Hand-over from my visit to the cave research group.

They need a tethered wheeled camera rover to film passages that are too tight or unsafe for people. They will build five a year in their own workshop and repair them between trips. It is a mid-priced instrument: cost matters, but a lost day underground costs more.

**Size and mass**
- At most 500 mm long (tether aside), 400 mm wide, and 350 mm high in its driving pose.
- At most 7.5 kg without tether, so one person can carry it.

**Driving**
- All wheels stay on the ground when one rides over a 20 mm stone or drops into a 40 mm hollow.
- 20 N of steady pull to drag the tether, and 35 N for a minute.
- 0.5 m/s at the steady pull. It must turn on the spot.
- One hour on a charge, driving a third of the time with lights and cameras on.

**Seeing**
- The main camera looks all round, from level to 40° up, and 25° down straight ahead. A hand setting before the run is acceptable.
- The driver must see back along the tether at any time.

**Safety and environment**
- A stuck rover is hauled out by its tether: 300 N.
- The console's stop button must cut all motion but keep picture and light.
- Mud, dripping water, about 12 °C, knocks against rock.

**What it must take**
- Their locating sonde: 64 mm across, 318 mm long, 0.8 kg, self-powered.
- Their action camera, on its usual mount with 3 mm fingers and an M5 screw.
- Their 7.2 V, 10 Ah packs, 40 × 70 × 76 mm, changed on site without stripping the rover.
- Their tether: 10 mm over the sleeve, 7 mm lead inside, aramid braid, video, data and a stop loop.

**The maker**
A small instrument workshop. There is no budget for moulds or press tools, and one technician assembles with hand tools.

**Design reasoning**

**What the passage and the tether ask**

1. *Loads.* I budget 5.7 kg; adding up the pieces gives nearer 6.5 kg, so I size the suspension for the higher figure. One wheel may briefly carry half the rover, about 30 N. The tether pulls with 300 N. For a knock on the head I assume 50 N.

**Wheels that cannot straddle a rock**

2. *Six driven wheels, 150 mm apart, with 122 mm tyres.* Four wheels over the same length leave 178 mm between tyres, where a ridge catches the belly. Six leave 28 mm. With four, the steady pull also needs 20 × 0.061 / 4 = 0.31 N m a wheel, above the 0.27 N m that a 25 mm gearmotor can give steadily. With six it is 0.20 N m. Steering is by driving the two sides differently, so no wheel needs a steering joint.

3. *Each wheel on its own sprung arm.* On a rigid frame, one 20 mm stone would lift neighbouring wheels. Each motor lies in a housing that swings about a lengthwise pivot, 112 mm from the wheel's centre. It swings 13° up and 27° down from a standing angle of 5°: 112 × (sin 18° − sin 5°) = 25 mm up, and 112 × (sin 5° + sin 22°) = 52 mm down. A rubber tube on a tie bolt ends the travel both ways.

4. *Stiffer springs under the sonde.* The sonde hangs over the right side. Right springs have 1.6 mm wire and pull about 40 N; left ones have 1.5 mm wire and pull about 32 N. At a 25 mm lever that is 1.0 and 0.8 N m. Together they carry 3 × (1.0 + 0.8) / 0.112 = 48 N, about the weight of everything but the wheels.

5. *Bearings, so that the motor shaft carries torque alone.* A wheel hub carried by the 4 mm shaft alone would put 30 N × 56 mm on it, nearly 270 MPa even without its flat. Instead, a brass hub runs in two 6802 bearings, 10 mm between centres. The outer one sees 30 × 53 / 10 = 160 N. A lip seal and a greased felt ring keep mud out, and both run on a hardened sleeve.

**A frame made of walls**

6. *Two folded trays and two end plates.* The arms need three pairs of cross walls, 54 mm apart. Two trays and two end plates supply all six and leave a bay each for electronics and battery; one long tray would need separate cross walls fitted into it. Sheet is 1.9 mm 5052-H32, and 3.04 mm for the end plates, which take the pull of the guards' bolts. A 368 × 124 mm deck closes the top. Rolled half tubes guard both ends.

**Hauling it out by the cable**

7. *A potted cone on a U-bolt.* A clamp on the sleeve would load the jacket, and a plug is no anchor. The aramid braid is spread and potted in a stainless ferrule, whose lug swings on an M5 U-bolt in the deck's rear lip. A straight pull bends the lip with 300 N × 8 mm. Over about 39 mm of width the lip alone would see 2400 / (39 × 1.9² / 6) = 100 MPa, about half of yield. Upward, the bow's 18 mm lever would give 5400 / (39 × 1.9² / 6) = 230 MPa, above yield. So a 3.04 mm angle covers the lip at the U-bolt, and the deck as far as its second row of screws. It moves the bow out to 21 mm, and alone sees 6300 / (39 × 3.04² / 6) = 105 MPa at the lip, 7920 / (43 × 3.04² / 6) = 120 MPa where its tongue begins, 26.4 mm from the bow, and 12000 / (110 × 3.04² / 6) = 71 MPa at the rear screws. Across the deck, between screws 110 mm apart, it sees 300 × 110 / 4 / (50 × 3.04² / 6) = 107 MPa. A wire rope also ties the U-bolt to the guard.

**A head that sees over the sonde**

8. *Pan on its own bearing.* Bolted to a servo horn, the head in its middle setting would pass a knock at lens height, 50 N × 80 mm = 4 N m, to a 6 mm output shaft: 190 MPa. A 25 × 41 × 8 mm four-point bearing carries the head instead. The servo below turns it through two sliding dogs and takes no thrust. Pan covers 360° with a slack cable loop, so there is no slip ring.

9. *Tilt with a balance spring.* Half a kilogram at about 95 mm asks 0.47 N m, just above the servo's steady 0.45 N m. A torsion spring of 1.8 mm wire should leave about 0.1 N m, an estimate to be tested. Pan on a 30° slope, with the head stretched out level, needs about 0.5 × 9.81 × 0.095 × 0.5 = 0.23 N m. Both servos reach 1.3 N m.

10. *A hand-set level axis.* The lamp passes close over the sonde. Set high, the head clears it and aims from 10° down to 45° up all round. Straight ahead it then looks as far as 40° down. The lower settings keep the rover flatter under a low roof. The controller limits tilt by pan.

11. *A fixed rear camera.* Turning the head back would blind the driver ahead.

**Power and the stop button**

12. *One relay for all eight drives.* Its coil lies in series with the tether's stop loop. Logic, cameras and lights have their own fuse and stay on.

13. *Sealed plugs on the lid.* The controller hangs under the box's lid on fifteen sockets, so every lead unplugs from outside. Motor leads leave close to the pivots, where swinging moves them least.

**Making five a year**

- Deck, lip angle, bays, guards, head brackets, lid and hatch: laser-cut sheet, bent or rolled where needed. Bearing and bush seats are reamed after bending.
- Motor housings, tail caps, rims, cradles, box and battery case: PA12 printed from powder, which needs no mould. Bearing seats are cut to size; paint closes the pores of sealed pieces.
- Hubs, camera body, ferrule and bushes: turned, the first two with milled flats. Lamp body and rear camera case: milled.
- Foam seals: laser-cut. Springs: coiled.
- Bought: gearmotors, servos, bearings, tyres, connectors, relay, cameras and LEDs.

**Assembly and service**

1. Build arms, hubs and seals on the bench.
2. Slide each spring onto its hanger before the second wall shuts it in. Bolt the middle axle first, while the driver still reaches through the rear wall.
3. Lift the arms onto their dowels, pinch them, and hook the springs over the pegs at full droop.
4. Fit the guards, electronics box and battery case, then plug in motors and supply.
5. Screw down the deck with lip angle, pan servo, bearing, rear camera and lights on it; plug in their leads from the sides.
6. Fit pack and hatch, tether, head, sonde and wheels.

For a pack change, four screws free the hatch; deck, sonde and head stay on. One wheel screw frees a wheel.

**Check against the brief**

- Length about 440 mm, width about 340 mm, height about 300 mm at the middle setting with the action camera folded back, and about 345 mm with the head set high and that camera upright: met as drawn, but to be checked with the brakes, which may add 60 mm of width, and the pan's clutch, which may add 5 mm of height: together they use up both limits.
- Mass 5.7 kg budgeted, 6.5 kg by tally, which leaves 1.0 kg for brakes, clutches and a wider frame: to be checked.
- Stones and hollows, 25 mm up and 52 mm down: met. The nylon may creep and let the body settle by about 2 mm.
- Steady pull, 6 × 0.27 / 0.061 = 27 N: not shown. Only 7 N is left for rolling and seal drag, which must be measured, as must the motors' heat.
- 35 N for a minute: to be tested. It needs a grip of about 0.6 on wet rock and heats the motors; a thermistor on each cuts the drive back to protect the nylon.
- Speed, 0.83 m/s free, about 0.67 m/s at 20 N and 0.62 m/s at 27 N: met.
- Turning on the spot: to be tested; I estimate 0.45 N m a wheel, allowed for 10 s.
- One hour: at 0.27 N m the six motors draw about 12 A, so 12 / 3 + 3.6 + 0.7 = 8.3 A from 10 Ah gives 1.2 h without brakes. These draw current whenever the relay is closed, and may take 1.7 A together, which leaves just 1.0 h: to be checked, and their holding current cut.
- Views: met with the head set high, from 10° down to 45° up all round and 40° down straight ahead. Rear view: met by a fixed camera 32 mm beside the U-bolt, with its own video pair.
- 300 N haul: missed upward by the U-bolt, else to be tested. At its outer nut each leg sees 150 × 13 / (π × 4³ / 32) = 310 MPa, above the roughly 205 MPa yield of 304; it must be thicker or of stronger steel. By the sums above the lip and its angle hold a straight pull and an upward one; the potting, the guard, the end plate's tabs under the deck screws, and pulls sideways, which have a longer lever on the lip, are unproven.
- Stop button: met by the circuit on the level, missed on a slope. There is no brake, so a parked rover may creep on a steep slope. The motors need spring-applied brakes that close when the relay drops. The frame must widen for them and each motor lead gain a core; their torque and current must be worked out. The unpowered pan servo must also hold 0.23 N m on a 30° slope: to be tested, or it needs a brake too.
- Mud and drips: to be tested.
- Knocks: missed by the pan and tilt drives, else to be tested. The bearing protects the servo shaft, but 50 N at the lamp's front is 5 N m about the pan axis, and from above or below as much about the tilt axis, so the servo gears are the weak spot. Each drive needs a clutch that slips above its working load but below the servo's 1.3 N m; the pan's takes height, and the controller must find the angle again after a slip.
- Sonde in cradles of 32 mm radius, pack in a 43 × 73 mm cell, action camera on 3 mm fingers with an M5 screw, tether in a 10.2 mm socket: all fit; met.
- Building without moulds or press tools: met. Assembly with hand tools: to be tried; thirteen clinch nuts need a press or hand squeezer. Repair between trips: to be timed, since a motor's plug lies under deck and sonde. Cost: not costed; the parts list must be priced.

**Open points**

- The model below still lacks the motor brakes and the clutches for pan and tilt.
- The U-bolt is still too weak for an upward haul.
- All three hold up the model's release.

design.py (build123d, millimetres) builds the pieces and their assembly, and ends with product, the parts list, where each made piece names the folder of its shop programs. Part 1 of 4:

FILE: design.py
"""Tethered six-wheel cave inspection rover. x right, y forward, z up; the tether leaves at the rear."""

from functools import cache
from math import acos, atan2, cos, degrees, hypot, radians, sin, tan

from build123d import *


# ---- Frame
sheet, bend_r = 1.9, 2                      # nearest stock to 2 mm sheet
bend_out = sheet + bend_r
axle_pitch, axle_gap = 150, 54              # the gap is the room between two walls
axles = (-axle_pitch, 0, axle_pitch)
half_w, deck_top, deck_end = 62, 134, 184
deck_under = deck_top - sheet
grid, grid_hole = 10, 4
bay_y, bay_half, bay_floor, bay_side_top = axle_pitch / 2, (axle_pitch - axle_gap) / 2, 39, 82   # the sides end level with the plugs' feet
bay_inside = bay_floor + sheet
plate_y, plate_bottom, notch_z = axle_pitch + axle_gap / 2, 44, 96   # every cross wall is notched for the leads and their plugs
plate_t, plate_bend_r = 3.04, 4             # the end plates take the tether's pull
tab_x, tab_w, tab_hole, tab_l = 55, 15, 12, 18
floor_holes = [(x, y) for x in (-48, 48) for y in (-18, 18)]
clear2, clear3, clear4, clear5, insert_hole, insert_l = 2.5, 3.4, 4.5, 5.5, 4, 5.7
clinch_hole, pilot, small_pilot, screw_bore = 4.2, 2.2, 1.7, 3.1
squeezed = 0.8                              # what is left of a rubber gasket's thickness

# ---- Guards
guard_r, guard_half, guard_z, guard_foot = 32, 70, 74, 3.5
guard_y = plate_y + plate_t
wing_t, wing_from, wing_to, wing_half, wing_bulge, wing_screw = 2, 52, 87, 26, 15, 57
guard_inside = guard_r - sheet
post_d, post_foot, post_l = 10, 22, 29.85
anchor_angle, light_angle, left_light_x = 56, 14.5, -42

# ---- Swing arms: u runs outward from the pivot along the motor
pivot_x, pivot_z, camber, bump, droop = 20, 51.6, 5, 13, 27
housing_r, tail_u, split_u, motor_u, wall_t, nose_u = 16, -16.5, -9, 53, 3, 72.5
motor_d, motor_l, motor_holes, shaft_d, shaft_l, shaft_flat = 24.8, 66, 17, 4, 12.5, 1.5   # 25 mm gearmotor face
can_r, thermistor_u = motor_d / 2 - 0.3, 5  # the thermistor lies on the can, at the brushes' end
motor_bore, boss_bore, bearing_d, bearing_bore, bearing_w = 25.5, 7.05, 24, 15, 5   # 6802 bearings
seat_d, journal_d = bearing_d - 0.03, bearing_bore + 0.01   # tight on the hub and light in the nylon: a pull on the hub draws both bearings
bearing_u, collar_d, collar_w = 56.5, 17.5, 5
bearing_us, set_screw_u = (bearing_u, bearing_u + bearing_w + collar_w), bearing_u + bearing_w + collar_w / 2
track_d, track_bore, track_l = 15.56, 14.95, 6   # thin wear sleeve for a 15 mm shaft, which takes the same seal
seal_d, seal_w, seal_z, felt_d, felt_t = 21, 3, -0.3, 19.5, 2
seal_cap_r, seal_cap_t, seal_cap_lip, seal_cap_spigot, seal_boss_r = 17.5, 3.5, 0.8, 0.9, 12
nose_screws = [(14.8 * cos(radians(a)), 14.8 * sin(radians(a))) for a in (0, 120, 240)]
lead_u, lead_y, grommet_d, bush_hole, ear_t = -3, 7, 6, 4, 3   # low ears: the tail screws clear the opposite arm with both buffers squeezed
pod_wall, channel_z, channel_r, channel_u = housing_r - motor_bore / 2, 13.5, 3.2, 8   # a channel beside the motor takes its lead and thermistor
pod_mouth, roof_z = [(0, 0, motor_bore / 2), (lead_y, channel_z, channel_r)], channel_z + channel_r + pod_wall
spigot_w, spigot_l, spigot_play, tail_seal_t, tail_squeeze = 1.7, 1.7, 0.2, 2, 0.7
tail_screws = [(-18.5, -4.5), (18.5, -4.5), (-6.5, 18)]
access_d, access_pilot, access_boss_d, access_z, access_l = 4, 3.4, 9, 20, 8
bush_d, bush_tight, bush_bore, bush_flange, bush_depth, bush_l = 8, 0.08, 5.2, 1, 4.4, 7
pin_d, pin_l, pin_y = 5, 14, 16.6
stub_y, stub_u, stub_top, stub_bottom, pinch_at = axle_gap / 2 - bush_flange - 0.3, 7, 7.5, -8.5, (21.5, 4)
rod_d, rod_bore, buffer_d, buffer_bore, buffer_l, rod_x = 8, 5, 12, 7.9, 50, 52
rod_rise = (housing_r + buffer_d / 2 + (rod_x - pivot_x) * sin(radians(camber + bump))) / cos(radians(camber + bump))
rod_z, rod_reach = pivot_z + rod_rise, hypot(rod_x - pivot_x, rod_rise)
fin_from, fin_to, fin_reach, fin_tip = -5, 2, 40, 4
fin_angle = droop - camber + degrees(atan2(rod_rise, rod_x - pivot_x) + acos((fin_reach ** 2 + rod_reach ** 2 - (fin_tip + buffer_d / 2) ** 2) / (2 * fin_reach * rod_reach)))

# ---- Springs
# The lever grows from 25 to 30 mm as the wheel rises, so a wheel reaches its buffer at twice its standing load.
# The right ones carry the sonde: 4.7 N/mm and 40 N, against 3.8 N/mm and 32 N on the left, once the nylon peg has given 0.5 mm.
peg_r, peg_angle, peg_d, peg_neck, peg_head, spring_y, hook_groove_w = 33, 86, 9, 5.4, 7.2, -11.5, 2
hanger_x, hanger_z, hanger_d, hanger_neck, hanger_spigot = 54.5, 116, 6, 4, 3
spring_d, spring_free, right_coil, left_coil = 11, 44.5, (1.6, 17), (1.5, 16)   # wire and turns
peg_x, peg_z = peg_r * cos(radians(peg_angle + camber)), peg_r * sin(radians(peg_angle + camber))
peg_hook, hanger_hook = ((d + right_coil[0]) / 2 for d in (peg_neck, hanger_neck))   # from a pin's axis to the wire behind it
spring_run, spring_rise = hanger_x - pivot_x - peg_x, hanger_z - pivot_z - peg_z
spring_l, spring_slope = hypot(spring_run, spring_rise) + peg_hook + hanger_hook, degrees(atan2(spring_rise, spring_run))

# ---- Wheels
wheel_u, tyre_r, tyre_half, lug_h, tyre_wall = 112, 61, 34, 4, 2
lugs, lug_w, lug_slant, lug_knee, crown, crown_drop = 16, 8.5, 32, 22, 7, 5
bead_r, bead_in, bead_out, rim_r, rim_half, spokes = 29, 26, 31, 32, 33.5, 6
foam_d, foam_bore, foam_l = 102, 56, 40
hub_u, hub_l, journal_l, shank_d, hex_af, hex_l = bearing_u, 38, 22, 10, 12, 7   # 12 mm wheel hexagon
hub_bore_l, hub_tap_l = 10, 10
web_z, web_t = hub_u + hub_l - wheel_u, 3

# ---- Lights and rear camera
light_d, light_h, light_back, disc_d, disc_t, lens_d, lens_t = 28, 8.5, 3.8, 24, 1, 26, 1.5
light_screw, light_wire, light_seat_t = (0, -6), (-7, 0), 2.5
right_light = (47, 124.5)
case_w, case_h, case_l, case_bore, case_depth, case_tap = 32, 29, 20, 20, 10, 5.5
case_room, case_back, case_dimple, dimple_d = 12, 3, (-12.5, 5), 2.5
rear_lens, case_y, case_screw_y = (-30, 118.5), -178.4, -165
case_drop = deck_under - rear_lens[1]
case_screws = [(x, case_drop, case_y - case_screw_y) for x in (-5, 5)]
hood_d, hood_h, hood_glass = 23, 6, 17
bullet_at, bullet_d, bullet_l, bullet_spigot = (-60, -66, 150.5), 28, 40, 24
bullet_screws = [(-45, -45), (-45, -35)]
light_joint, joint_l = (68, -150, 98), 24

# ---- Tether anchor
tether_d, lead_d, rope_d, big_washer_t = 10, 7, 1.5, 1.2
loop_at, loop_d, loop_r, loop_leg = (2, -194, 125), 5, 11, 17   # the centre of the U-bolt's bow
angle_bend_r, angle_front, angle_right = 3.5, -129, 26   # the lip's angle: its bend clears the deck's, and its tongue the right light
loop_xs, loop_foot, loop_turn = (loop_at[0] - loop_r, loop_at[0] + loop_r), 118.5, 16   # the ferrule hangs so many degrees along the bow
ferrule_d, ferrule_l = 13, 32               # thicker than the sleeve that it takes in
cone_d, cone_l, throat_d, throat_l, flare_r, flare_angle = 11, 16, 8.2, 1, 21, 16
lug_eye, lug_r, lug_l = (11, -6), 5.5, 14   # the eye's place, from the foot of the ferrule
# Holes in the deck's rear lip: spare ones at the deck grid's pitch, the U-bolt's and the right light's
lip_holes = [*((x, z, clear3) for x in (-53, 21, 21 + grid) for z in (117, 117 + grid)), *((x, loop_at[2], clear5) for x in loop_xs),
             *((right_light[0] + x, right_light[1] + z, clear3) for x, z in (light_screw, light_wire))]

# ---- Sonde and strap
sonde_x, sonde_z, sonde_y, sonde_r, sonde_l, sonde_cap = 81, 173, -136, 32, 300, 29
cradle_ys, cradle_w, cradle_screws, bridge = (-35, 145), 12, (45, 55), (52, 151, 3)
tie_w, tie_t, strap_w, strap_t = 4.6, 1.2, 25, 1.2

# ---- Head: u to the right of the pan axis, v to its back; heights from the floor
pan_x, pan_turn, tilt_z, yoke_lean = -5, 10, 168, 55
servo_xs, servo_ys, bar_t = (-14, 34), (-5, 5), 3.42           # standard servo, 48 x 10
servo_holes = [(x, y) for x in servo_xs for y in servo_ys]
servo_l, servo_w, servo_mid, servo_tab, horn_top = 40, 20, 10, 2.5, 15.6
horn_holes = [(7 * cos(radians(a)), 7 * sin(radians(a))) for a in (45, 135, 225, 315)]
pan_top, servo_u, idler_u, idler_d, shield_v = deck_top + horn_top, -14.3, 17, 7, -24.5
servo_drop = 2                              # the pan servo hangs under the deck, and a bearing carries the head
pan_servo_z = deck_under - servo_drop - servo_tab
slew_d, slew_bore, slew_w, slew_z, slew_shoulder, slew_wall = 41, 25, 8, 140, 2, 3   # thin-section four-point bearing
slew_seat, slew_screws = slew_d - 0.04, [(x, y) for x in (-20, 20) for y in (-16, 16)]
horn_d, spline_screw_room, servo_crown = 20, 6.4, [(0, 0, 9), (13, 0, 6)]
pan_float, hub_flange_t, dog_d, dog_l, dog_play, dog_lead = 1, 1.4, 6, 4, 0.06, 0.3   # the hub stands clear of the horn, and slides on two dogs
dog_places, hub_screws = [(-7, 0), (7, 0)], [(u, v) for u in (-4, 4) for v in (-7, 7)]
idler_seat, idler_washer_t = idler_d + 0.03, 0.5
yoke_left, yoke_right, yoke_l, yoke_w = servo_u - horn_top, idler_u + sheet + idler_washer_t + 2, 44, 22
fin_u, fin_screws = 4, [(u, s) for u in (-19, -8) for s in (-5, 5)]
fin_right, arm_right = fin_u + plate_t, fin_u + 2 * plate_t
camera_u, camera_v, camera_z, camera_boss = -19, -48, 221, 14
camera_pin, dowel_d, dowel_hole, dowel_depth = 21, 3, 3.1, 3.5   # a dowel clocks the camera on the head plate
level_at, level_range, level_hole = (camera_v - camera_boss, camera_z), (-40, 30), 5.1   # the head is levelled by hand about the camera's screw
stop_r, stop_angle, stop_slot = 19, -47, 5.6   # a screw head in a curved slot ends that travel
# A torsion spring of 6.6 N mm a degree balances the head; it is relaxed at a tilt that brings the head's weight over the axis
balance_wire, balance_r, balance_pitch, balance_turns, balance_bend, balance_rest = 1.8, 8, 2, 5, 3, 45
balance_u, balance_anchor, balance_leg, balance_hole = yoke_right + sheet + 1.4, (14, -9), 23.5, 2
arbor_d, arbor_l, arbor_flange, arbor_flange_t, arbor_seat, arbor_bore = 12, 14.4, 17, 1.2, 3, 6.5
body_r, body_l, body_flat, thread_d, thread_from, shelf_z, cavity_d = 24, 50, 23, 46, 42, 24.6, 42
body_grooves, body_groove_w, body_groove_r = (31, 34), 0.9, body_r - 0.5
bezel_r, bezel_top, glass_d, glass_t, gasket_t = 25, 56, 44, 2, 1
board_t, ring_d, ring_hole, post_r, standoff_l, led_r, led_places = 1.6, 41, 19.4, 18.4, 15, 14.5, 12
ring_z = shelf_z + standoff_l
module_w, module_rise, module_holes = 22, 3, [(x, y) for x in (-9, 9) for y in (-9, 9)]   # 22 mm board camera, holes on an 18 mm square
post_holes = [(post_r * cos(radians(a)), post_r * sin(radians(a))) for a in (45, 135, 225, 315)]
sensor_place, post_tap, boss_tap, ring_screw_hole, ring_wire = 7, 6, 8.5, 2.2, (0, -18.5)
lamp_u, lamp_v, lamp_l, lamp_pitch, lamp_r, lamp_waist = 33, -74, 26, 13.5, 16, 14.5
pocket_d, pocket_l, pad_l, pad_half, lamp_screw_z, lamp_tap = 25.2, 18, 16, 20, 16, 7
pad_x = fin_right - lamp_u
lamp_gasket_t, lamp_window_t, lamp_bezel_t, star_r = 1.5, 2, 1.52, 10
spacer_d, spacer_t = 4.5, 1
window_z = lamp_l + spacer_t
hinge_at, fold, finger_t, finger_gap, finger_r = (-9, -46, 251), 62, 3, 3.2, 7.5   # action camera finger mount
mount_screws = [(-41, 229), (-41, 237)]
action_w, action_h, action_t, action_rise = 66, 50, 28, 11
nut_pocket_af, nut_pocket_t = 8.2, 3        # M5 dome nut
junction_w, junction_t = 20, 13

# ---- Electronics and battery
box_l, box_w, box_h, box_wall, bobbin_h = 108, 76, 29, 2, 8
box_z = bay_inside + bobbin_h
seal_t, lid_stop, lid_stop_d = 3, 2, 5.4
lid_top = box_h + lid_stop + sheet
lid_corner = [(56.5, 35.5, 5), (43, 44, 8)]   # cut back to pass the tie bolts
lid_screws = [(x, y) for x in (-36, 0, 36) for y in (-40.5, 40.5)]
board_l, board_w, board_corner, socket_l, socket_h, socket_nut_t, header_h = 101, 69, 3, 9, 9, 2.5, 2.5
board_rise = box_h + lid_stop - socket_l - board_t
motor_lead, thin_lead, power_lead, loom_d, supply_d = 3.5, 2.5, 4, 5, 9
small, medium, signal, heavy = 8, 10, 12, 20                    # threads of the sealed sockets
plug_h = {small: 32, medium: 34, signal: 44}
tether_rise, supply_rise, elbow_l = 23, 30, 34                  # angled plugs
# Each socket's place, its thread, and the way its key points
# Those of the deck's leads and of the tether stand in the two outer rows, open to the side
ports = {"motor 1": (5, -27, medium, 90), "motor 2": (-11, -27, medium, 90), "motor 3": (12, 26, medium, -90), "motor 4": (-1, 14, medium, 90),
         "motor 5": (16, 9, medium, 0), "motor 6": (-14, -2, medium, 180), "pan": (45, 0, small, 0), "tilt": (-45, 0, small, 0),
         "bullet": (-45, 26, small, 0), "rear camera": (-45, -26, small, 0), "right light": (20, -28, small, 0), "left light": (-26, -28, small, 0),
         "loom": (33, 24.5, signal, 0), "tether": (42, -25.5, signal, -112), "supply": (-20, 22, heavy, 90)}
driver_l, driver_w, driver_places = 34, 20, {"L": (-19, -9), "R": (19, -9)}
converter_l, converter_w, converter_places = 22, 17, {"+12V": (-22, 12), "+6V": (27, 10)}   # by the rail that each one feeds
power_pins = {medium: [(2.6, 0, 1.6), (-2.6, 0, 1.6)], heavy: [(2, 4.5, 3.4), (2, -4.5, 3.4)]}   # x, y and hole, with the key toward +x
driver_pin_hole = 2.2
strips = {"power": (4, 4.6, 2), "signal": (4, 2.54, 0.8), "converter": (3, 4, 1.1)}   # count, pitch and thickness of a module's pins
header_in = 2                                                   # from a module's edge to its row of pins
deck_grommets = {"loom": (ports["loom"][0], ports["loom"][1] - bay_y, 20), "tilt": (-5, -45, 15), "bullet": (-31, -51.5, 15)}   # each passes its plug
battery_l, battery_w, battery_h, pad_t, pad_gap = 40, 70, 76, 2, 1.5   # the pack stands on edge
tub_l, tub_w, tub_h, tub_foot = 78, battery_w + 2 * (pad_gap + box_wall), deck_under - lid_stop - bay_inside, 7
battery_x = tub_l / 2 - box_wall - pad_gap - battery_l / 2
partition_x = battery_x - battery_l / 2 - pad_gap - box_wall / 2
hatch_l, hatch_w, hatch_r, hatch_gap, hatch_collar, bumper_h = 82, 96, 7, 0.7, 7.4, 14
hatch_screws = [(x, y) for x in (-28, 28) for y in (-43, 43)]
switch_at, charge_at, panel_thread = (0, 72), (-6, 52), 12   # y and z in the case's left wall
gland_at, gland_d = (ports["supply"][0], box_z + lid_top + supply_rise - bay_inside), 16
relay_at, fuse_block_at, fuse_pitch = (-22.5, -29, 11), (-22.5, 13, 56), 8   # their screws

PITCH = {2: 0.4, 3: 0.5, 4: 0.7, 5: 0.8}
LOW = (Align.CENTER, Align.CENTER, Align.MIN)
HIGH = (Align.CENTER, Align.CENTER, Align.MAX)


# ---------------------------------------------------------------- sketch helpers
def corners(points, closed=True):
    """For each corner (x, y) or (x, y, radius): where its rounding starts, its middle and its end."""
    spots, out = [Vector(*p[:2]) for p in points], []
    for k, p in enumerate(points):
        if len(p) < 3 or not closed and k in (0, len(points) - 1):
            out.append((spots[k], None, spots[k]))
            continue
        back, on = (spots[k - 1] - spots[k]).normalized(), (spots[(k + 1) % len(spots)] - spots[k]).normalized()
        half = acos(back.dot(on)) / 2
        out.append((spots[k] + back * p[2] / tan(half), spots[k] + (back + on).normalized() * (p[2] / sin(half) - p[2]), spots[k] + on * p[2] / tan(half)))
    return out


def outline(points, plane=Plane.XY):
    """A face inside corners (x, y) or (x, y, radius)."""
    turns, edges = corners(points), []
    for (start, middle, end), following in zip(turns, turns[1:] + turns[:1]):
        if middle is not None:
            edges.append(Edge.make_three_point_arc(start, middle, end))
        if (following[0] - end).length > 1e-6:
            edges.append(Edge.make_line(end, following[0]))
    face = Face(Wire(edges))
    return plane * (face if face.normal_at().Z > 0 else -face)


def strip(points, plane, t=sheet, r=bend_r):
    """The section of bent sheet that lies to the left of the points."""
    spots = [Vector(*p) for p in points]
    ways = [(b - a).normalized() for a, b in zip(spots, spots[1:])]
    lefts = [Vector(-w.Y, w.X) for w in ways]
    near, far = [points[0]], [tuple(spots[0] + lefts[0] * t)[:2]]
    for k in range(1, len(spots) - 1):
        inward = ways[k - 1].cross(ways[k]).Z > 0
        across = spots[k] + (lefts[k - 1] + lefts[k]) * t / (1 + lefts[k - 1].dot(lefts[k]))
        near.append((*points[k], r + t if inward else r))
        far.append((across.X, across.Y, r if inward else r + t))
    return outline([*near, points[-1], tuple(spots[-1] + lefts[-1] * t)[:2], *far[::-1]], plane)


def belt(circles, grow=0.0, plane=Plane.XY):
    """A face wrapped tightly round circles (x, y, radius), listed anticlockwise."""
    normals, edges = [], []
    for a, b in zip(circles, circles[1:] + circles[:1]):
        normals.append(atan2(b[1] - a[1], b[0] - a[0]) - acos((a[2] - b[2]) / hypot(b[0] - a[0], b[1] - a[1])))
    on = lambda c, a: Vector(c[0] + (c[2] + grow) * cos(a), c[1] + (c[2] + grow) * sin(a))
    for k, c in enumerate(circles):
        sweep = (normals[k] - normals[k - 1]) % radians(360)
        edges.append(Edge.make_three_point_arc(on(c, normals[k - 1]), on(c, normals[k - 1] + sweep / 2), on(c, normals[k])))
        edges.append(Edge.make_line(on(c, normals[k]), on(circles[(k + 1) % len(circles)], normals[k])))
    return plane * Face(Wire(edges))


def mirrored(half):
    """A section (r, z) completed about z = 0."""
    return half + [(p[0], -p[1], *p[2:]) for p in half[::-1] if p[1]]


def polar(r, angle):
    return r * cos(radians(angle)), r * sin(radians(angle))


def turned(section):
    with BuildPart() as part:
        revolve(outline(section, Plane.XZ), Axis.Z)
    return part.part


def ring(outer, inner, height):
    with BuildPart() as part:
        with BuildSketch():
            Circle(outer / 2)
            if inner:
                Circle(inner / 2, mode=Mode.SUBTRACT)
        extrude(amount=height)
    return part.part


def block(w, h, r, t):
    with BuildPart() as part:
        with BuildSketch():
            RectangleRounded(w, h, r)
        extrude(amount=t)
    return part.part


def blind_thread(d, length):
    """A tapped hole, down from the current locations, over its drilled pilot."""
    Cylinder(d / 2, length, align=HIGH, mode=Mode.SUBTRACT)
    Cylinder((d - PITCH[d]) / 2, length + 2 * PITCH[d], align=HIGH, mode=Mode.SUBTRACT)


def guard_plane(angle, x=0, r=guard_r):
    """On the guard's skin, so many degrees above level, in the guard's coordinates."""
    return Plane((x, -r * cos(radians(angle)), r * sin(radians(angle))), (1, 0, 0), (0, -cos(radians(angle)), sin(radians(angle))))


# ---------------------------------------------------------------- frame
def make_deck():
    with BuildPart() as deck:
        extrude(strip([(deck_end, 112), (deck_end, deck_top), (-deck_end, deck_top), (-deck_end, 109)], Plane.YZ), half_w, both=True)
        # The rear lip is cut away before the camera, and notched under the U-bolt to pass the tether's plug
        with BuildSketch(Plane.XZ.offset(deck_end - bend_out - 1.5)):
            with Locations((0, deck_top - 14)):
                Rectangle(2 * half_w + 2, 30)
            add(outline([(-half_w, 140), (-half_w, 113, 7), (-47, 113, 7), (-47, 140)]), mode=Mode.SUBTRACT)
            add(outline([(-17, 140), (-17, loop_foot, 3), (15, loop_foot, 4), (21, 109, 6), (half_w, 109, 12), (half_w, 140)]), mode=Mode.SUBTRACT)
            with Locations((loop_at[0], loop_foot - 3.5)):
                Circle(7)
        extrude(amount=8, mode=Mode.SUBTRACT)
        with BuildSketch(Plane.XZ.offset(deck_end)):
            for x, z, d in lip_holes:
                with Locations((x, z)):
                    Circle(d / 2)
        extrude(amount=-sheet, mode=Mode.SUBTRACT)
        free = lambda x, y: ((abs(y) > 16 or abs(x - pan_x - servo_mid) > 38) and (abs(x) > hatch_l / 2 + 5 or abs(y - bay_y) > hatch_w / 2 + 5)
                             and all(hypot(x - a, y - b) > d / 2 + 4.5 for a, b, d in deck_grommets.values()))
        with BuildSketch(Plane.XY.offset(deck_top)):
            with Locations([(x, y) for x in range(-55, 56, grid) for y in range(-165, 166, grid) if free(x, y)]):
                Circle(grid_hole / 2)
            with Locations((pan_x + servo_mid, 0)):
                RectangleRounded(servo_l + 0.8, servo_w + 0.8, 0.5)
            with Locations([(pan_x + x, y) for x, y in servo_holes + slew_screws]):
                Circle(clear3 / 2)
            for x, y, d in deck_grommets.values():
                with Locations((x, y)):
                    Circle(d / 2)
            # The battery's hatch lies flush in this opening
            with Locations((0, bay_y)):
                RectangleRounded(hatch_l + 2 * hatch_gap, hatch_w + 2 * hatch_gap, hatch_r + hatch_gap)
        extrude(amount=-sheet, mode=Mode.SUBTRACT)
    return deck.part


def make_lip_angle():
    """Lies over the deck's rear lip, and takes an upward pull of the tether to four deck screws"""
    with BuildPart() as angle:
        extrude(strip([(-deck_end, 109), (-deck_end, deck_top), (angle_front, deck_top)], Plane.YZ, plate_t, angle_bend_r), half_w, both=True)
        # Its tongue follows the lip's edge, between rear camera and right light
        with BuildSketch(Plane.XZ.offset(deck_end - bend_out - 1.5)):
            with Locations((0, deck_top - 10)):
                Rectangle(2 * half_w + 2, 40)
            add(outline([(-17, 150), (-17, loop_foot, 3), (15, loop_foot, 4), (21, 109, 6), (angle_right, 109, 1.5), (angle_right, 150)]), mode=Mode.SUBTRACT)
            with Locations((loop_at[0], loop_foot - 3.5)):
                Circle(7)
        extrude(amount=12, mode=Mode.SUBTRACT)
        with BuildSketch(Plane.XZ.offset(deck_end)):
            for x, z, d in lip_holes:
                with Locations((x, z)):
                    Circle(d / 2)
        extrude(amount=plate_t, mode=Mode.SUBTRACT)
        with BuildSketch(Plane.XY.offset(deck_top)):
            with Locations([(s * tab_x, e * (axle_gap / 2 - tab_hole) - axle_pitch) for s in (-1, 1) for e in (-1, 1)]
                           + [(rear_lens[0] + p[0], case_screw_y) for p in case_screws]):
                Circle(clear3 / 2)
        extrude(amount=plate_t, mode=Mode.SUBTRACT)
    return angle.part


def cross_wall_openings():
    """The notch, and the holes for pivots, tie bolts and spring hangers, that all cross walls share."""
    with BuildSketch(Plane.XZ) as openings:
        with Locations((0, notch_z + 25)):
            RectangleRounded(2 * (half_w - tab_w), 50, 4)
        for x, z, d in ((pivot_x, pivot_z, bush_d), (rod_x, rod_z, clear4), (hanger_x, hanger_z, hanger_neck + 0.2)):
            with Locations((-x, z), (x, z)):
                Circle(d / 2)
    return openings.sketch


def make_bay():
    reach, flat_y = bay_half + tab_l, bay_half - bend_out
    with BuildPart() as bay:
        extrude(strip([(-reach, deck_under - sheet), (-bay_half, deck_under - sheet), (-bay_half, bay_floor),
                       (bay_half, bay_floor), (bay_half, deck_under - sheet), (reach, deck_under - sheet)], Plane.YZ), half_w, both=True)
        with BuildSketch(Plane.XZ):
            with Locations([(s * half_w, bay_floor) for s in (-1, 1)]):
                Rectangle(2 * bend_out, 2 * bend_out + 3)
        extrude(amount=reach, both=True, mode=Mode.SUBTRACT)
        extrude(cross_wall_openings(), reach, both=True, mode=Mode.SUBTRACT)
        extrude(strip([(-half_w, bay_side_top), (-half_w, bay_floor), (half_w, bay_floor), (half_w, bay_side_top)], Plane.XZ), flat_y, both=True)
        with BuildSketch(Plane.YZ):
            with Locations((0, 64)):
                with GridLocations(grid, grid, 8, 3):
                    Circle(grid_hole / 2)
        extrude(amount=half_w, both=True, mode=Mode.SUBTRACT)
        with BuildSketch(Plane.XY.offset(bay_floor)):
            with Locations(floor_holes):
                Circle(clear3 / 2)
            with GridLocations(3 * grid, 6 * grid, 3, 2):
                Circle(grid_hole / 2)
        extrude(amount=sheet, mode=Mode.SUBTRACT)
        with BuildSketch(Plane.XY.offset(deck_under)):
            with GridLocations(2 * tab_x, 2 * (bay_half + tab_hole), 2, 2):
                Circle(clinch_hole / 2)
        extrude(amount=-sheet, mode=Mode.SUBTRACT)
    return bay.part


def make_end_plate():
    """Its inner face lies at y = 0, toward +y."""
    with BuildPart() as plate:
        extrude(strip([(0, plate_bottom), (0, deck_under - plate_t), (tab_l, deck_under - plate_t)], Plane.YZ, plate_t, plate_bend_r), half_w, both=True)
        extrude(cross_wall_openings(), tab_l, both=True, mode=Mode.SUBTRACT)
        with BuildSketch(Plane.XZ):
            with Locations((0, guard_z)):
                Circle(clear5 / 2)
            with Locations([(s * wing_screw, guard_z) for s in (-1, 1)]):
                Circle(clear3 / 2)
        extrude(amount=tab_l, both=True, mode=Mode.SUBTRACT)
        with BuildSketch(Plane.XY.offset(deck_under)):
            with Locations([(s * tab_x, tab_hole) for s in (-1, 1)]):
                Circle(clinch_hole / 2)
        extrude(amount=-plate_t, mode=Mode.SUBTRACT)
    return plate.part


def half_tube(r, t, foot):
    """The section of a half round shell that is open toward +y, with a straight foot below."""
    rims = [Edge.make_three_point_arc((0, a), (-a, 0), (0, -a)) for a in (r, r - t)]
    ends = [(0, -r), (foot, -r), (foot, t - r), (0, t - r)]
    return Plane.YZ * Face(Wire([*rims, Edge.make_line((0, r), (0, r - t)), *(Edge.make_line(a, b) for a, b in zip(ends, ends[1:]))]))


def guard_with(holes):
    with BuildPart() as guard:
        extrude(half_tube(guard_r, sheet, guard_foot), guard_half, both=True)
        for plane, d in [(guard_plane(0), clear5), *holes]:
            with Locations(plane):
                Cylinder(d / 2, 4 * sheet, mode=Mode.SUBTRACT)
    return guard.part


def make_front_guard():
    """Like the rear one"""
    return guard_with([])


def make_rear_guard():
    return guard_with([(guard_plane(anchor_angle), clear5), (guard_plane(light_angle, left_light_x), clear3),
                       (guard_plane(light_angle + 10.6, left_light_x + light_wire[0]), 4.5)])


def make_guard_wing():
    """A former that stiffens the guard's end, and a flatter shield out to the wheel."""
    r = (wing_half ** 2 + wing_bulge ** 2) / (2 * wing_bulge)
    with BuildPart() as wing:
        with BuildSketch(Plane.YZ.offset(half_w)):
            with Locations((r - wing_bulge, 0)):
                Circle(r)
                Circle(r - wing_t, mode=Mode.SUBTRACT)
        extrude(amount=wing_to - half_w)
        extrude(outline([(0, -wing_half), (wing_to, -wing_half, 7), (wing_to, wing_half, 7), (0, wing_half)], Plane.XZ), guard_r, mode=Mode.INTERSECT)
        with BuildSketch(Plane.YZ.offset(half_w - 1)):
            Circle(guard_inside - 0.1)
            with Locations((guard_r, 0)):
                Rectangle(2 * guard_r, 2 * guard_r, mode=Mode.SUBTRACT)
        extrude(amount=2.5)
        with Locations(((wing_from + half_w) / 2, -6.5, 0)):
            Box(half_w - wing_from, 13, 10)
        with Locations(Plane((wing_screw, 0, 0), z_dir=(0, 1, 0))):
            Cylinder(pilot / 2, 11.5, align=HIGH, mode=Mode.SUBTRACT)
    return wing.part


post_outside = [(post_foot / 2, 0), (post_foot / 2, 2), (post_d / 2, 8), (post_d / 2, post_l - 1), (post_d / 2 - 1, post_l)]


def make_guard_post():
    """Takes the pull of the guard's bolt"""
    return turned([(clear5 / 2, 0), *post_outside, (clear5 / 2, post_l)])


def make_tie_tube():
    """Spaces two walls on its bolt, and carries a buffer"""
    return ring(rod_d, rod_bore, axle_gap)


def make_buffer():
    """Ends the arm's travel both ways"""
    return ring(buffer_d, buffer_bore, buffer_l)


hanger_half = axle_gap / 2 - 0.2
hanger_end = [(hanger_neck / 2 - 0.5, hanger_half + hanger_spigot), (hanger_neck / 2, hanger_half + hanger_spigot - 0.5), (hanger_neck / 2, hanger_half), (hanger_d / 2, hanger_half)]


def make_spring_hanger():
    """Is shut in between two walls, and takes a spring's hook in its groove"""
    with BuildPart() as hanger:
        revolve(outline(mirrored([(0, hanger_half + hanger_spigot), *hanger_end]), Plane.XZ), Axis.Z)
        with BuildSketch(Plane.XZ):
            with Locations((hanger_d / 2, spring_y)):
                Rectangle(hanger_d - hanger_neck, hook_groove_w)
        revolve(axis=Axis.Z, mode=Mode.SUBTRACT)
    return hanger.part


bush_r, bush_end = (bush_d + bush_tight) / 2, bush_l - bush_flange
bush_outside = [(6, -bush_flange), (6, 0), (bush_r, 0), (bush_r, bush_end - 1), (bush_r - 0.5, bush_end)]
bush_inside = [(0, bush_depth - bush_flange + 0.3 * bush_bore), (bush_bore / 2, bush_depth - bush_flange), (bush_bore / 2, -bush_flange)]


def make_pivot_bush():
    """Its closed end stops the pin and keeps the mud out."""
    return turned([*bush_outside, (0, bush_end), *bush_inside])


# ---------------------------------------------------------------- swing arm and wheel
def pod_section(grow, u):
    """The room of motor and channel, widened all round."""
    return belt(pod_mouth, grow, Plane.YZ.offset(u))


def tail_ears(u):
    with BuildSketch(Plane.YZ.offset(u)) as ears:
        for y, z in tail_screws:
            add(belt([(0.7 * y, 0.7 * z, 4), (y, z, 3)]))
    return ears.sketch


def make_motor_housing():
    """x is u. The fin meets the buffer at full droop, the tube at full bump."""
    floor_u, nose = motor_u + wall_t, Plane((nose_u, 0, 0), (0, 0, -1), (1, 0, 0))
    with BuildPart() as housing:
        revolve(outline([(split_u, 0), (split_u, housing_r), (nose_u, housing_r), (nose_u, 0)]), Axis.X)
        extrude(pod_section(pod_wall, split_u), channel_u + wall_t - split_u)
        extrude(tail_ears(split_u), 9)
        extrude(pod_section(spigot_w, split_u), -spigot_l)
        # Flat seats for the lead's grommet, and for the screw that shuts the way to the hub's set screw
        for u, y, z in ((lead_u, lead_y, roof_z + 0.5), (set_screw_u, 0, access_z)):
            with Locations((u, y, z)):
                Cylinder(access_boss_d / 2, 10, align=HIGH)
        with BuildSketch(nose):
            with Locations(nose_screws):
                Circle(2.7)
        extrude(amount=-12)
        extrude(outline([(split_u, stub_bottom), (stub_u, stub_bottom, 3), (stub_u, stub_top), (split_u, stub_top)], Plane.XZ), stub_y, both=True)
        extrude(belt([(2, 12, 7), (*polar(fin_reach, fin_angle), fin_tip), (*polar(peg_r, peg_angle), peg_d / 2 + 0.5)], plane=Plane.XZ.offset(-fin_to)), fin_to - fin_from)
        # The spring's peg: the loop slips over its head and is drawn into the groove
        near, far = -spring_y - hook_groove_w / 2, -spring_y + hook_groove_w / 2
        for start, end, d in ((-fin_from, near, peg_d), (near, far, peg_neck), (far, far + 2.5, peg_head)):
            with BuildSketch(Plane.XZ.offset(start)):
                with Locations(polar(peg_r, peg_angle)):
                    Circle(d / 2)
            extrude(amount=end - start)
        revolve(outline([(split_u, 0), (split_u, motor_bore / 2), (motor_u, motor_bore / 2), (motor_u, boss_bore / 2), (floor_u, boss_bore / 2),
                         (floor_u, seat_d / 2), (nose_u - 0.3, seat_d / 2), (nose_u, seat_d / 2 + 0.3), (nose_u, 0)]), Axis.X, mode=Mode.SUBTRACT)
        extrude(pod_section(0, channel_u), tail_u - channel_u, mode=Mode.SUBTRACT)
        # Two ledges stop the inner bearing's outer ring; the motor screws pass between them
        with BuildSketch(Plane.YZ.offset(bearing_u)):
            with GridLocations(1, seat_d, 1, 2):
                Rectangle(13, 3)
        extrude(amount=floor_u - bearing_u - 1)
        with Locations(Plane.YZ.offset(floor_u)):
            with Locations((motor_holes / 2, 0), (-motor_holes / 2, 0)):
                CounterSinkHole(clear3 / 2, 3.36, wall_t + 1, 90)
        # The arm is lifted onto its two pins; a screw over each draws a slit cheek shut on it
        for s in (-1, 1):
            inner = Plane.XZ.offset(s * (pin_y - 0.3))
            with BuildSketch(inner):
                with Locations((0, stub_top / 2)):
                    SlotCenterToCenter(stub_top, pin_d, rotation=90)
                add(outline([(0, stub_top - 3), (3, stub_top), (-3, stub_top)]))
                Rectangle(1, 11)
            extrude(amount=s * pin_l, mode=Mode.SUBTRACT)
            extrude(outline([(0, -5.5), (stub_u, -5.5), (stub_u, stub_top), (0, stub_top)], inner), s * 0.8, mode=Mode.SUBTRACT)
            with Locations(Plane((0, s * pinch_at[0], pinch_at[1]), z_dir=(1, 0, 0))):
                Cylinder(1.6, stub_u, align=LOW, mode=Mode.SUBTRACT)
                Cylinder(pilot / 2, -split_u, align=HIGH, mode=Mode.SUBTRACT)
        for plane, spots in ((nose, nose_screws), (Plane.YZ.offset(split_u + 7.3), tail_screws)):
            with BuildSketch(plane):
                with Locations(spots):
                    Circle(small_pilot / 2)
            extrude(amount=-7.3, mode=Mode.SUBTRACT)
        with Locations((set_screw_u, 0, 0)):
            Cylinder(access_pilot / 2, access_z, align=LOW, mode=Mode.SUBTRACT)
        with Locations((lead_u, lead_y, channel_z)):
            Cylinder(grommet_d / 2, 10, align=LOW, mode=Mode.SUBTRACT)
    return housing.part


tail_seat_u = split_u - spigot_l - tail_seal_t + tail_squeeze


def make_tail_cap():
    """Covers the encoder. It goes over the housing's spigot and stops on its face, with the foam seal squeezed by a third."""
    with BuildPart() as cap:
        revolve(outline([(tail_u, 0), (tail_u, 10.5), (tail_u + 2, housing_r), (split_u, housing_r), (split_u, 0)]), Axis.X)
        extrude(pod_section(pod_wall, split_u), tail_seat_u - 2 - split_u)
        extrude(tail_ears(split_u), -ear_t)
        extrude(pod_section(spigot_w + spigot_play, split_u), tail_seat_u - split_u, mode=Mode.SUBTRACT)
        with BuildSketch(Plane.YZ.offset(tail_seat_u)):
            Circle(motor_bore / 2)
        extrude(amount=tail_u + wall_t - tail_seat_u, mode=Mode.SUBTRACT)
        with BuildSketch(Plane.YZ.offset(split_u)):
            with Locations(tail_screws):
                Circle(clear2 / 2)
        extrude(amount=-ear_t, mode=Mode.SUBTRACT)
    return cap.part


def make_tail_seal():
    with BuildPart() as seal:
        with BuildSketch():
            add(belt(pod_mouth, spigot_w + spigot_play))
            add(belt(pod_mouth), mode=Mode.SUBTRACT)
        extrude(amount=tail_seal_t)
    return seal.part


spigot_r, seal_seat_r, felt_z, cap_throat_r = seat_d / 2 - 0.025, seal_d / 2 - 0.05, seal_z + seal_w, 8.25
seal_cap_top = felt_z + felt_t + seal_cap_lip
seal_cap_outside = [(spigot_r - 0.3, -seal_cap_spigot), (spigot_r, 0.3 - seal_cap_spigot), (spigot_r, 0), (seal_cap_r, 0), (seal_cap_r, seal_cap_t),
                    (seal_boss_r, seal_cap_t), (seal_boss_r, seal_cap_top)]
seal_cap_inside = [(seal_seat_r + 0.3, -seal_cap_spigot), (seal_seat_r, 0.3 - seal_cap_spigot), (seal_seat_r, felt_z), (felt_d / 2, felt_z),
                   (felt_d / 2, felt_z + felt_t), (cap_throat_r, felt_z + felt_t), (cap_throat_r, seal_cap_top)]


def make_seal_cap():
    """Holds the lip seal behind a greased felt ring and a mud shield, and keeps the bearings in."""
    with BuildPart() as cap:
        revolve(outline(seal_cap_outside + seal_cap_inside[::-1], Plane.XZ), Axis.Z)
        with Locations(nose_screws):
            Hole(clear2 / 2)
    return cap.part


hex_from, hex_r, collar_to = hub_l - hex_l, 7, bearing_w + collar_w
hub_outside = [(journal_d / 2 - 0.5, 0), (journal_d / 2, 0.5), (journal_d / 2, bearing_w), (collar_d / 2, bearing_w), (collar_d / 2, collar_to), (journal_d / 2, collar_to),
               (journal_d / 2, journal_l - 0.5), (hex_r, journal_l), (shank_d / 2, journal_l), (shank_d / 2, hex_from), (hex_r, hex_from), (hex_r, hub_l - 1), (hex_r - 1, hub_l)]


def make_hub():
    """A bearing sits on each side of its collar, so that the motor's shaft carries torque alone."""
    with BuildPart() as hub:
        revolve(outline([(0, 0), *hub_outside, (0, hub_l)], Plane.XZ), Axis.Z)
        with BuildSketch(Plane.XY.offset(hex_from)):
            Circle(journal_d)
            RegularPolygon(hex_af / 2, 6, major_radius=False, mode=Mode.SUBTRACT)
        extrude(amount=hex_l, mode=Mode.SUBTRACT)
        Cylinder(shaft_d / 2, hub_bore_l, align=LOW, mode=Mode.SUBTRACT)
        Cylinder(1.9, hub_bore_l + 1, align=LOW, mode=Mode.SUBTRACT)
        with Locations((0, 0, hub_l)):
            blind_thread(4, hub_tap_l)
        with Locations(Plane.YZ):
            with Locations((0, set_screw_u - hub_u)):
                Cylinder(1.5, journal_d, align=LOW, mode=Mode.SUBTRACT)
    return hub.part


def make_rim():
    """+z is the outer side."""
    barrel, dish = bead_r - 2.2, web_z - hex_l + 2
    with BuildPart() as rim:
        revolve(outline(mirrored([(barrel, rim_half - 2), (barrel + 2, rim_half), (rim_r, rim_half, 1.2), (rim_r, bead_out), (bead_r, bead_out)]), Plane.XZ), Axis.Z)
        revolve(outline([(0, dish - 2), (9, dish - 2), (11, dish), (barrel + 1, dish), (barrel + 1, dish + 2), (10, dish + 2), (10, 12), (7, 12), (7, web_z + web_t), (0, web_z + web_t)], Plane.XZ), Axis.Z)
        for k in range(spokes):
            plane = Plane.XZ.rotated((0, 0, 360 / spokes * k))
            extrude(outline([(8.5, dish + 1), (barrel + 1, dish + 1), (barrel + 1, rim_half - 4), (19, rim_half - 7, 12), (8.5, 11)], plane), 1.4, both=True)
            extrude(outline([(8.5, dish + 1), (8.5, dish - 2), (barrel + 1, 3 - rim_half), (barrel + 1, dish + 1)], plane), 1, both=True)
        with BuildSketch(Plane.XY.offset(web_z)):
            RegularPolygon(hex_af / 2 + 0.15, 6, major_radius=False)
        extrude(amount=-hex_l, mode=Mode.SUBTRACT)
        with Locations((0, 0, dish - 2)):
            Cone(7.4, 6, 1.4, align=LOW, mode=Mode.SUBTRACT)
        Cylinder(clear4 / 2, 2 * rim_half, mode=Mode.SUBTRACT)
    return rim.part


casing_r = tyre_r - lug_h
tyre_room = mirrored([(0, bead_out + 10), (bead_r, bead_out + 10), (bead_r, bead_in), (32, bead_in + 1), (36, tyre_half - 1 - tyre_wall, 3),
                      (casing_r - crown_drop - tyre_wall, tyre_half - 1 - tyre_wall, 10.5), (casing_r - tyre_wall, crown)])


@cache
def tyre_form():
    """The tyre's outside, with staggered chevron lugs."""
    lean = lug_knee * tan(radians(lug_slant)) / 2
    spine = [(-lean, -1.5), (lean, lug_knee), (lean, tyre_half + 1)]
    lug = lambda s: [(y + side * lug_w / 2, s * z) for side in (1, -1) for y, z in spine[::side]]
    with BuildPart() as form:
        extrude([outline(lug(s), Plane.YZ.rotated((0, 0, 360 / lugs * (k + s / 4))).offset(38)) for s in (1, -1) for k in range(lugs)], 25)
        revolve(outline(mirrored([(41.5, tyre_half - 2), (44, tyre_half), (tyre_r - crown_drop, tyre_half, 13), (tyre_r, crown)]), Plane.XZ), Axis.Z, mode=Mode.INTERSECT)
        revolve(outline(mirrored([(0, bead_out), (rim_r + 0.5, bead_out), (35, tyre_half - 1, 3), (casing_r - crown_drop, tyre_half - 1, 13), (casing_r, crown)]), Plane.XZ), Axis.Z)
    return form.part


def make_tyre():
    with BuildPart() as tyre:
        add(tyre_form())
        revolve(outline(tyre_room, Plane.XZ), Axis.Z, mode=Mode.SUBTRACT)
    return tyre.part


def make_foam_insert():
    return ring(foam_d, foam_bore, foam_l)


def coil_spring(wire):
    """A loop at each end; the coils are drawn as a plain tube"""
    r = (spring_d - wire) / 2
    with BuildPart() as spring:
        with BuildSketch(Plane.XY.offset(2 * r - wire / 3)):
            Circle(spring_d / 2)
            Circle(spring_d / 2 - wire, mode=Mode.SUBTRACT)
        extrude(amount=spring_l - 4 * r + 2 * wire / 3)
        for z, s in ((r, 1), (spring_l - r, -1)):
            with BuildSketch(Plane.XZ):
                with Locations((0, z)):
                    Circle(spring_d / 2)
                    with Locations((r / 2, s * r / 2)):
                        Rectangle(r + wire - 0.2, r + wire)
                    Circle(spring_d / 2 - wire, mode=Mode.SUBTRACT)
            extrude(amount=wire / 2, both=True)
        Box(spring_d, spring_d, spring_l, align=LOW, mode=Mode.INTERSECT)
    return spring.part


def make_right_spring():
    return coil_spring(right_coil[0])


def make_left_spring():
    return coil_spring(left_coil[0])


# ---------------------------------------------------------------- lights and rear camera
def light_seat(top):
    """The bore that takes an LED disc and its lens."""
    return [(lens_d / 2 + 0.05, top), (lens_d / 2 + 0.05, top - lens_t), (disc_d / 2 + 0.2, top - lens_t), (disc_d / 2 + 0.2, top - light_h + light_back)]


cup_outside = [(light_d / 2, 0), (light_d / 2, light_h)]


def make_light_cup():
    with BuildPart() as cup:
        revolve(outline([(0, 0), *cup_outside, *light_seat(light_h), (0, light_back)], Plane.XZ), Axis.Z)
        with Locations(light_screw):
            Hole(1.5)
        with Locations(light_wire):
            Hole(bush_hole / 2)
    return cup.part


def make_light_saddle():
    """Beds the left light on the round guard"""
    with BuildPart() as saddle:
        Cylinder(light_d / 2, light_d / 2, align=HIGH)
        with Locations((0, light_screw[1], -light_seat_t - guard_r)):
            Cylinder(guard_r, 2 * light_d, rotation=(0, 90, 0), mode=Mode.SUBTRACT)
        with Locations(light_screw, light_wire):
            Hole(clear3 / 2)
    return saddle.part


def make_light_board():
    return ring(disc_d, 0, disc_t)


def make_light_lens():
    return ring(lens_d, 0, lens_t)


bullet_outside = [(bullet_d / 2, 0), (bullet_d / 2, bullet_l)]
bullet_room, bullet_window, bullet_hole_z = bullet_l - light_h - 1, 18, 11


def make_bullet_body():
    with BuildPart() as body:
        revolve(outline([(bullet_spigot / 2, 0), *bullet_outside, *light_seat(bullet_l), (bullet_window / 2, bullet_l - light_h + light_back), (bullet_window / 2, bullet_room), (bullet_spigot / 2, bullet_room)], Plane.XZ), Axis.Z)
        with Locations(Plane.YZ):
            with Locations((0, bullet_hole_z)):
                Cylinder(bush_hole / 2, bullet_d, align=LOW, mode=Mode.SUBTRACT)
    return body.part


dome_outside = [(bullet_spigot / 2 - 0.4, -4), (bullet_spigot / 2 - 0.025, -3.4), (bullet_spigot / 2 - 0.025, 0), (bullet_d / 2, 0),
                (bullet_d / 2, 2.5, 0.8), (bullet_d / 2 - 1, 2.5), (bullet_d / 2 - 1, 16, 12), (0, 16)]


def make_bullet_dome():
    return turned([(0, -4), *dome_outside])


def make_bullet_saddle():
    """A slit ring that its two screws draw shut. Its origin lies on the lamp's axis."""
    base, screw_x = deck_top - bullet_at[2], bullet_screws[0][0] - bullet_at[0]
    with BuildPart() as saddle:
        with BuildSketch(Plane.XZ):
            Circle(bullet_d / 2 + 2.2)
            add(outline([(-2, base), (20, base), (20, 0, 2), (-2, 0)]))
            Circle(bullet_d / 2, mode=Mode.SUBTRACT)
            with Locations((13, base + 5)):
                Rectangle(18, 1, mode=Mode.SUBTRACT)
        extrude(amount=9, both=True)
        with Locations([(screw_x, y, base) for y in (-5, 5)]):
            Cylinder(clear3 / 2, 5, align=LOW, mode=Mode.SUBTRACT)
            Cylinder(pilot / 2, 15, align=LOW, mode=Mode.SUBTRACT)
    return saddle.part


def make_rear_camera_case():
    """The lens looks along +z from the face at z = 0."""
    with BuildPart() as case:
        with BuildSketch():
            with Locations((0, case_drop - case_h / 2)):
                RectangleRounded(case_w, case_h, 3)
        extrude(amount=-case_l)
        Cylinder(case_bore / 2, case_depth, align=HIGH, mode=Mode.SUBTRACT)
        Cylinder(case_room / 2, case_l - case_back, align=HIGH, mode=Mode.SUBTRACT)
        Hole(bush_hole / 2)
        with Locations(case_dimple):
            Cylinder(dimple_d / 2, 1, align=HIGH, mode=Mode.SUBTRACT)
        with Locations([Plane(p, z_dir=(0, 1, 0)) for p in case_screws]):
            blind_thread(3, case_tap)
    return case.part


hood_foot = board_t - case_depth
hood_outside = [(case_bore / 2 - 0.5, hood_foot), (case_bore / 2 - 0.05, hood_foot + 0.5), (case_bore / 2 - 0.05, 0), (hood_d / 2, 0), (hood_d / 2, hood_h, 1.5), (hood_glass / 2 + 0.05, hood_h)]
hood_inside = [(hood_glass / 2 + 0.05, hood_h), (hood_glass / 2 + 0.05, hood_h - glass_t), (7.25, hood_h - glass_t), (7.25, hood_foot)]


def make_lens_hood():
    return turned(hood_outside + hood_inside[1:])


socket_r, flare_l = tether_d / 2 + 0.1, flare_r * sin(radians(flare_angle))
ferrule_cone = [(cone_d / 2, 0), (throat_d / 2, cone_l), (throat_d / 2, cone_l + throat_l)]

ferrule_mouth = [(socket_r + flare_r * (1 - cos(radians(flare_angle))), ferrule_l),
                 (socket_r, ferrule_l - flare_l + flare_r * tan(radians(flare_angle / 2)), flare_r - 1), (socket_r, cone_l + throat_l)]


def make_tether_ferrule():
    """The sleeve ends in its flared socket; the aramid braid is spread in its cone and potted there, so that the lead takes no pull."""
    return turned([*ferrule_cone, *ferrule_mouth[::-1], (ferrule_d / 2, ferrule_l, 0.4), (ferrule_d / 2, 0)])


def make_tether_lug():
    """Welded along the ferrule, whose axis is y. Its eye rides on the U-bolt, so that the ferrule swings into the line of the pull."""
    side, (x, y) = ferrule_d / 2, lug_eye
    with BuildPart() as lug:
        with BuildSketch():
            add(outline([(side, lug_l), (side, y - lug_r, x - side), (x + lug_r, y - lug_r, lug_r), (x + lug_r, y + 1.5, lug_r), (side + 2, lug_l, 1)]))
            with Locations(lug_eye):
                Circle(clear5 / 2, mode=Mode.SUBTRACT)
        extrude(amount=bar_t)
    return lug.part


# ---------------------------------------------------------------- sonde mounts
tie_path = [(0, 0, sonde_r), (bridge[0] - sonde_x, bridge[1] - sonde_z, bridge[2])]


def make_sonde_cradle():
    """Its origin lies on the sonde's axis; the tie runs in a channel under its bridge."""
    shape = [(40, deck_top), (half_w, deck_top), (69, 141, 2), (69, 152), (52, 170), (45, 168, 3), (40, 145, 10)]
    with BuildPart() as channel:
        with BuildSketch(Plane.XZ) as beam:
            add(belt(tie_path))
            with Locations(tie_path[1][:2]):
                Circle(11, mode=Mode.INTERSECT)
        extrude(belt(tie_path, tie_t + 0.4, Plane.XZ), tie_w / 2 + 0.4, both=True)
        extrude(beam.sketch, tie_w, both=True, mode=Mode.SUBTRACT)
    with BuildPart() as cradle:
        extrude(outline([(x - sonde_x, z - sonde_z, *r) for x, z, *r in shape], Plane.XZ), cradle_w / 2, both=True)
        Cylinder(sonde_r, 2 * cradle_w, rotation=(90, 0, 0), mode=Mode.SUBTRACT)
        add(channel.part, mode=Mode.SUBTRACT)
        with Locations([(x - sonde_x, 0, deck_top - sonde_z) for x in cradle_screws]):
            Cylinder(pilot / 2, 9, align=LOW, mode=Mode.SUBTRACT)
    return cradle.part


# ---------------------------------------------------------------- head
shield_u, shield_pitch = 1, 10
servo_wall = [(-19, pan_top + 6), (-19, tilt_z + 15, 4), (39, tilt_z + 15, 4), (39, pan_top + 6)]


def slew_outline(z):
    """The pan bearing's housing, with its four screw bosses and the opening inside its shoulder."""
    with BuildSketch(Plane.XY.offset(z)) as shape:
        Circle(slew_d / 2 + slew_wall)
        with Locations(slew_screws):
            Circle(4)
        Circle(slew_d / 2 - slew_shoulder, mode=Mode.SUBTRACT)
    return shape.sketch


def make_pan_base():
    """Stands on the deck over the servo, under the bearing's outer ring"""
    with BuildPart() as base:
        extrude(slew_outline(deck_top), slew_z - deck_top)
        with Locations((servo_mid, 0, deck_top)):
            Box(servo_l + 1, servo_w + 1, 4.6 - servo_drop, align=LOW, mode=Mode.SUBTRACT)
        extrude(belt(servo_crown, 0.5), slew_z - servo_drop + 0.2, mode=Mode.SUBTRACT)
        with Locations([(x, y, slew_z) for x, y in slew_screws]):
            Hole(clear3 / 2)
    return base.part


def make_pan_housing():
    """Seats the bearing's outer ring and draws it down on the base"""
    r = slew_seat / 2
    with BuildPart() as housing:
        extrude(slew_outline(slew_z), pan_top - slew_z - 0.4)
        revolve(outline([(0, slew_z), (r + 0.5, slew_z), (r, slew_z + 0.5), (r, slew_z + slew_w), (0, slew_z + slew_w)], Plane.XZ), Axis.Z, mode=Mode.SUBTRACT)
        with Locations([(x, y, pan_top) for x, y in slew_screws]):
            Hole(pilot / 2)
    return housing.part


pan_hub_foot, pan_hub_floor, pan_hub_top = slew_z - hub_flange_t, pan_servo_z + horn_top + pan_float, pan_top - 0.1
pan_hub_outside = [(slew_bore / 2 - 0.5, pan_hub_top), (slew_bore / 2 + 0.005, pan_hub_top - 0.5), (slew_bore / 2 + 0.005, slew_z),
                   (slew_bore / 2 + slew_shoulder, slew_z), (slew_bore / 2 + slew_shoulder, pan_hub_foot)]
pan_hub_inside = [(horn_d / 2 + 0.55, pan_hub_foot), (horn_d / 2 + 0.05, pan_hub_foot + 0.5), (horn_d / 2 + 0.05, pan_hub_floor),
                  (spline_screw_room / 2, pan_hub_floor), (spline_screw_room / 2, pan_hub_top)]
pan_collar = (slew_bore + 2 * slew_shoulder, slew_bore + 0.1, pan_top - slew_z - slew_w)


def make_pan_hub():
    """The bracket's screws draw its flange up under the bearing, which alone sets its height; the horn slides in its bore"""
    with BuildPart() as hub:
        revolve(outline(pan_hub_outside + pan_hub_inside, Plane.XZ), Axis.Z)
        for spots, d in ((hub_screws, 3), (dog_places, dog_d)):
            with Locations([(u, v, pan_hub_top) for u, v in spots]):
                Hole(d / 2)
    return hub.part


def make_pan_collar():
    """Lies between the bearing's inner ring and the bracket"""
    return ring(*pan_collar)


def make_pan_dog():
    """Screwed on the horn, it passes the torque to the hub and no thrust"""
    r = (dog_d - dog_play) / 2
    return turned([(screw_bore / 2, 0), (r, 0), (r, dog_l - dog_lead), (r - dog_lead, dog_l), (screw_bore / 2, dog_l)])


def make_pan_bracket():
    """Servo wall on the left, idler wall on the right, perforated shield in front."""
    right, flat_from, flat_to = idler_u + sheet, servo_u + bend_out, idler_u + sheet - bend_out
    left = 2 * shield_u - flat_to
    with BuildPart() as bracket:
        extrude(strip([(servo_u, tilt_z + 15), (servo_u, pan_top), (right, pan_top), (right, tilt_z + 7)], Plane.XZ.offset(19)), -58)
        with BuildSketch(Plane.YZ.offset(servo_u)):
            with Locations((10, tilt_z + 10)):
                Rectangle(70, 14)
            add(outline(servo_wall), mode=Mode.SUBTRACT)
            with Locations((servo_mid, tilt_z)):
                RectangleRounded(servo_l + 0.8, servo_w + 0.8, 0.5)
            with Locations([(x, tilt_z + y) for x, y in servo_holes]):
                Circle(clear3 / 2)
        extrude(amount=sheet, mode=Mode.SUBTRACT)
        with BuildSketch(Plane.YZ.offset(idler_u)):
            with Locations((10, tilt_z + 2)):
                Rectangle(70, 16)
            add(outline([(-19, pan_top), (39, pan_top), (39, tilt_z - 6), (6, tilt_z + 7, 7), (-7, tilt_z + 7, 7), (-19, tilt_z - 6)]), mode=Mode.SUBTRACT)
            with Locations((0, tilt_z)):
                Circle(clinch_hole / 2)
                with Locations(balance_anchor):
                    Circle(balance_hole / 2)
        extrude(amount=sheet, mode=Mode.SUBTRACT)
        extrude(strip([(shield_v, tilt_z), (shield_v, pan_top), (-15, pan_top)], Plane.YZ.offset(flat_from)), flat_to - flat_from)
        extrude(outline([(left, pan_top + 6, 1), (flat_to, pan_top + 6), (flat_to, tilt_z + 10, 2), (left, tilt_z + 10, 2)], Plane.XZ.offset(-shield_v)), -sheet)
        with BuildSketch(Plane.XZ.offset(-shield_v)):
            with Locations((shield_u, tilt_z - 1)):
                Circle(1.5)
                with GridLocations(shield_pitch, shield_pitch, 2, 2):
                    Circle(1.5)
                with Locations((-shield_pitch - 0.5, shield_pitch / 2)):
                    Circle(1.5)
        extrude(amount=-sheet, mode=Mode.SUBTRACT)
        with BuildSketch(Plane.XY.offset(pan_top)):
            Circle(spline_screw_room / 2)
            with Locations(hub_screws):
                Circle(clear3 / 2)
            with Locations((2, 25)):
                Circle(4)
        extrude(amount=sheet, mode=Mode.SUBTRACT)
    return bracket.part


def make_nut_bar():
    """Takes two screws of a servo behind the sheet, where no spanner has room"""
    with BuildPart() as bar:
        with BuildSketch():
            RectangleRounded(7, 17, 1.5)
            with Locations([(0, y) for y in servo_ys]):
                Circle(1.5, mode=Mode.SUBTRACT)
        extrude(amount=bar_t)
    return bar.part
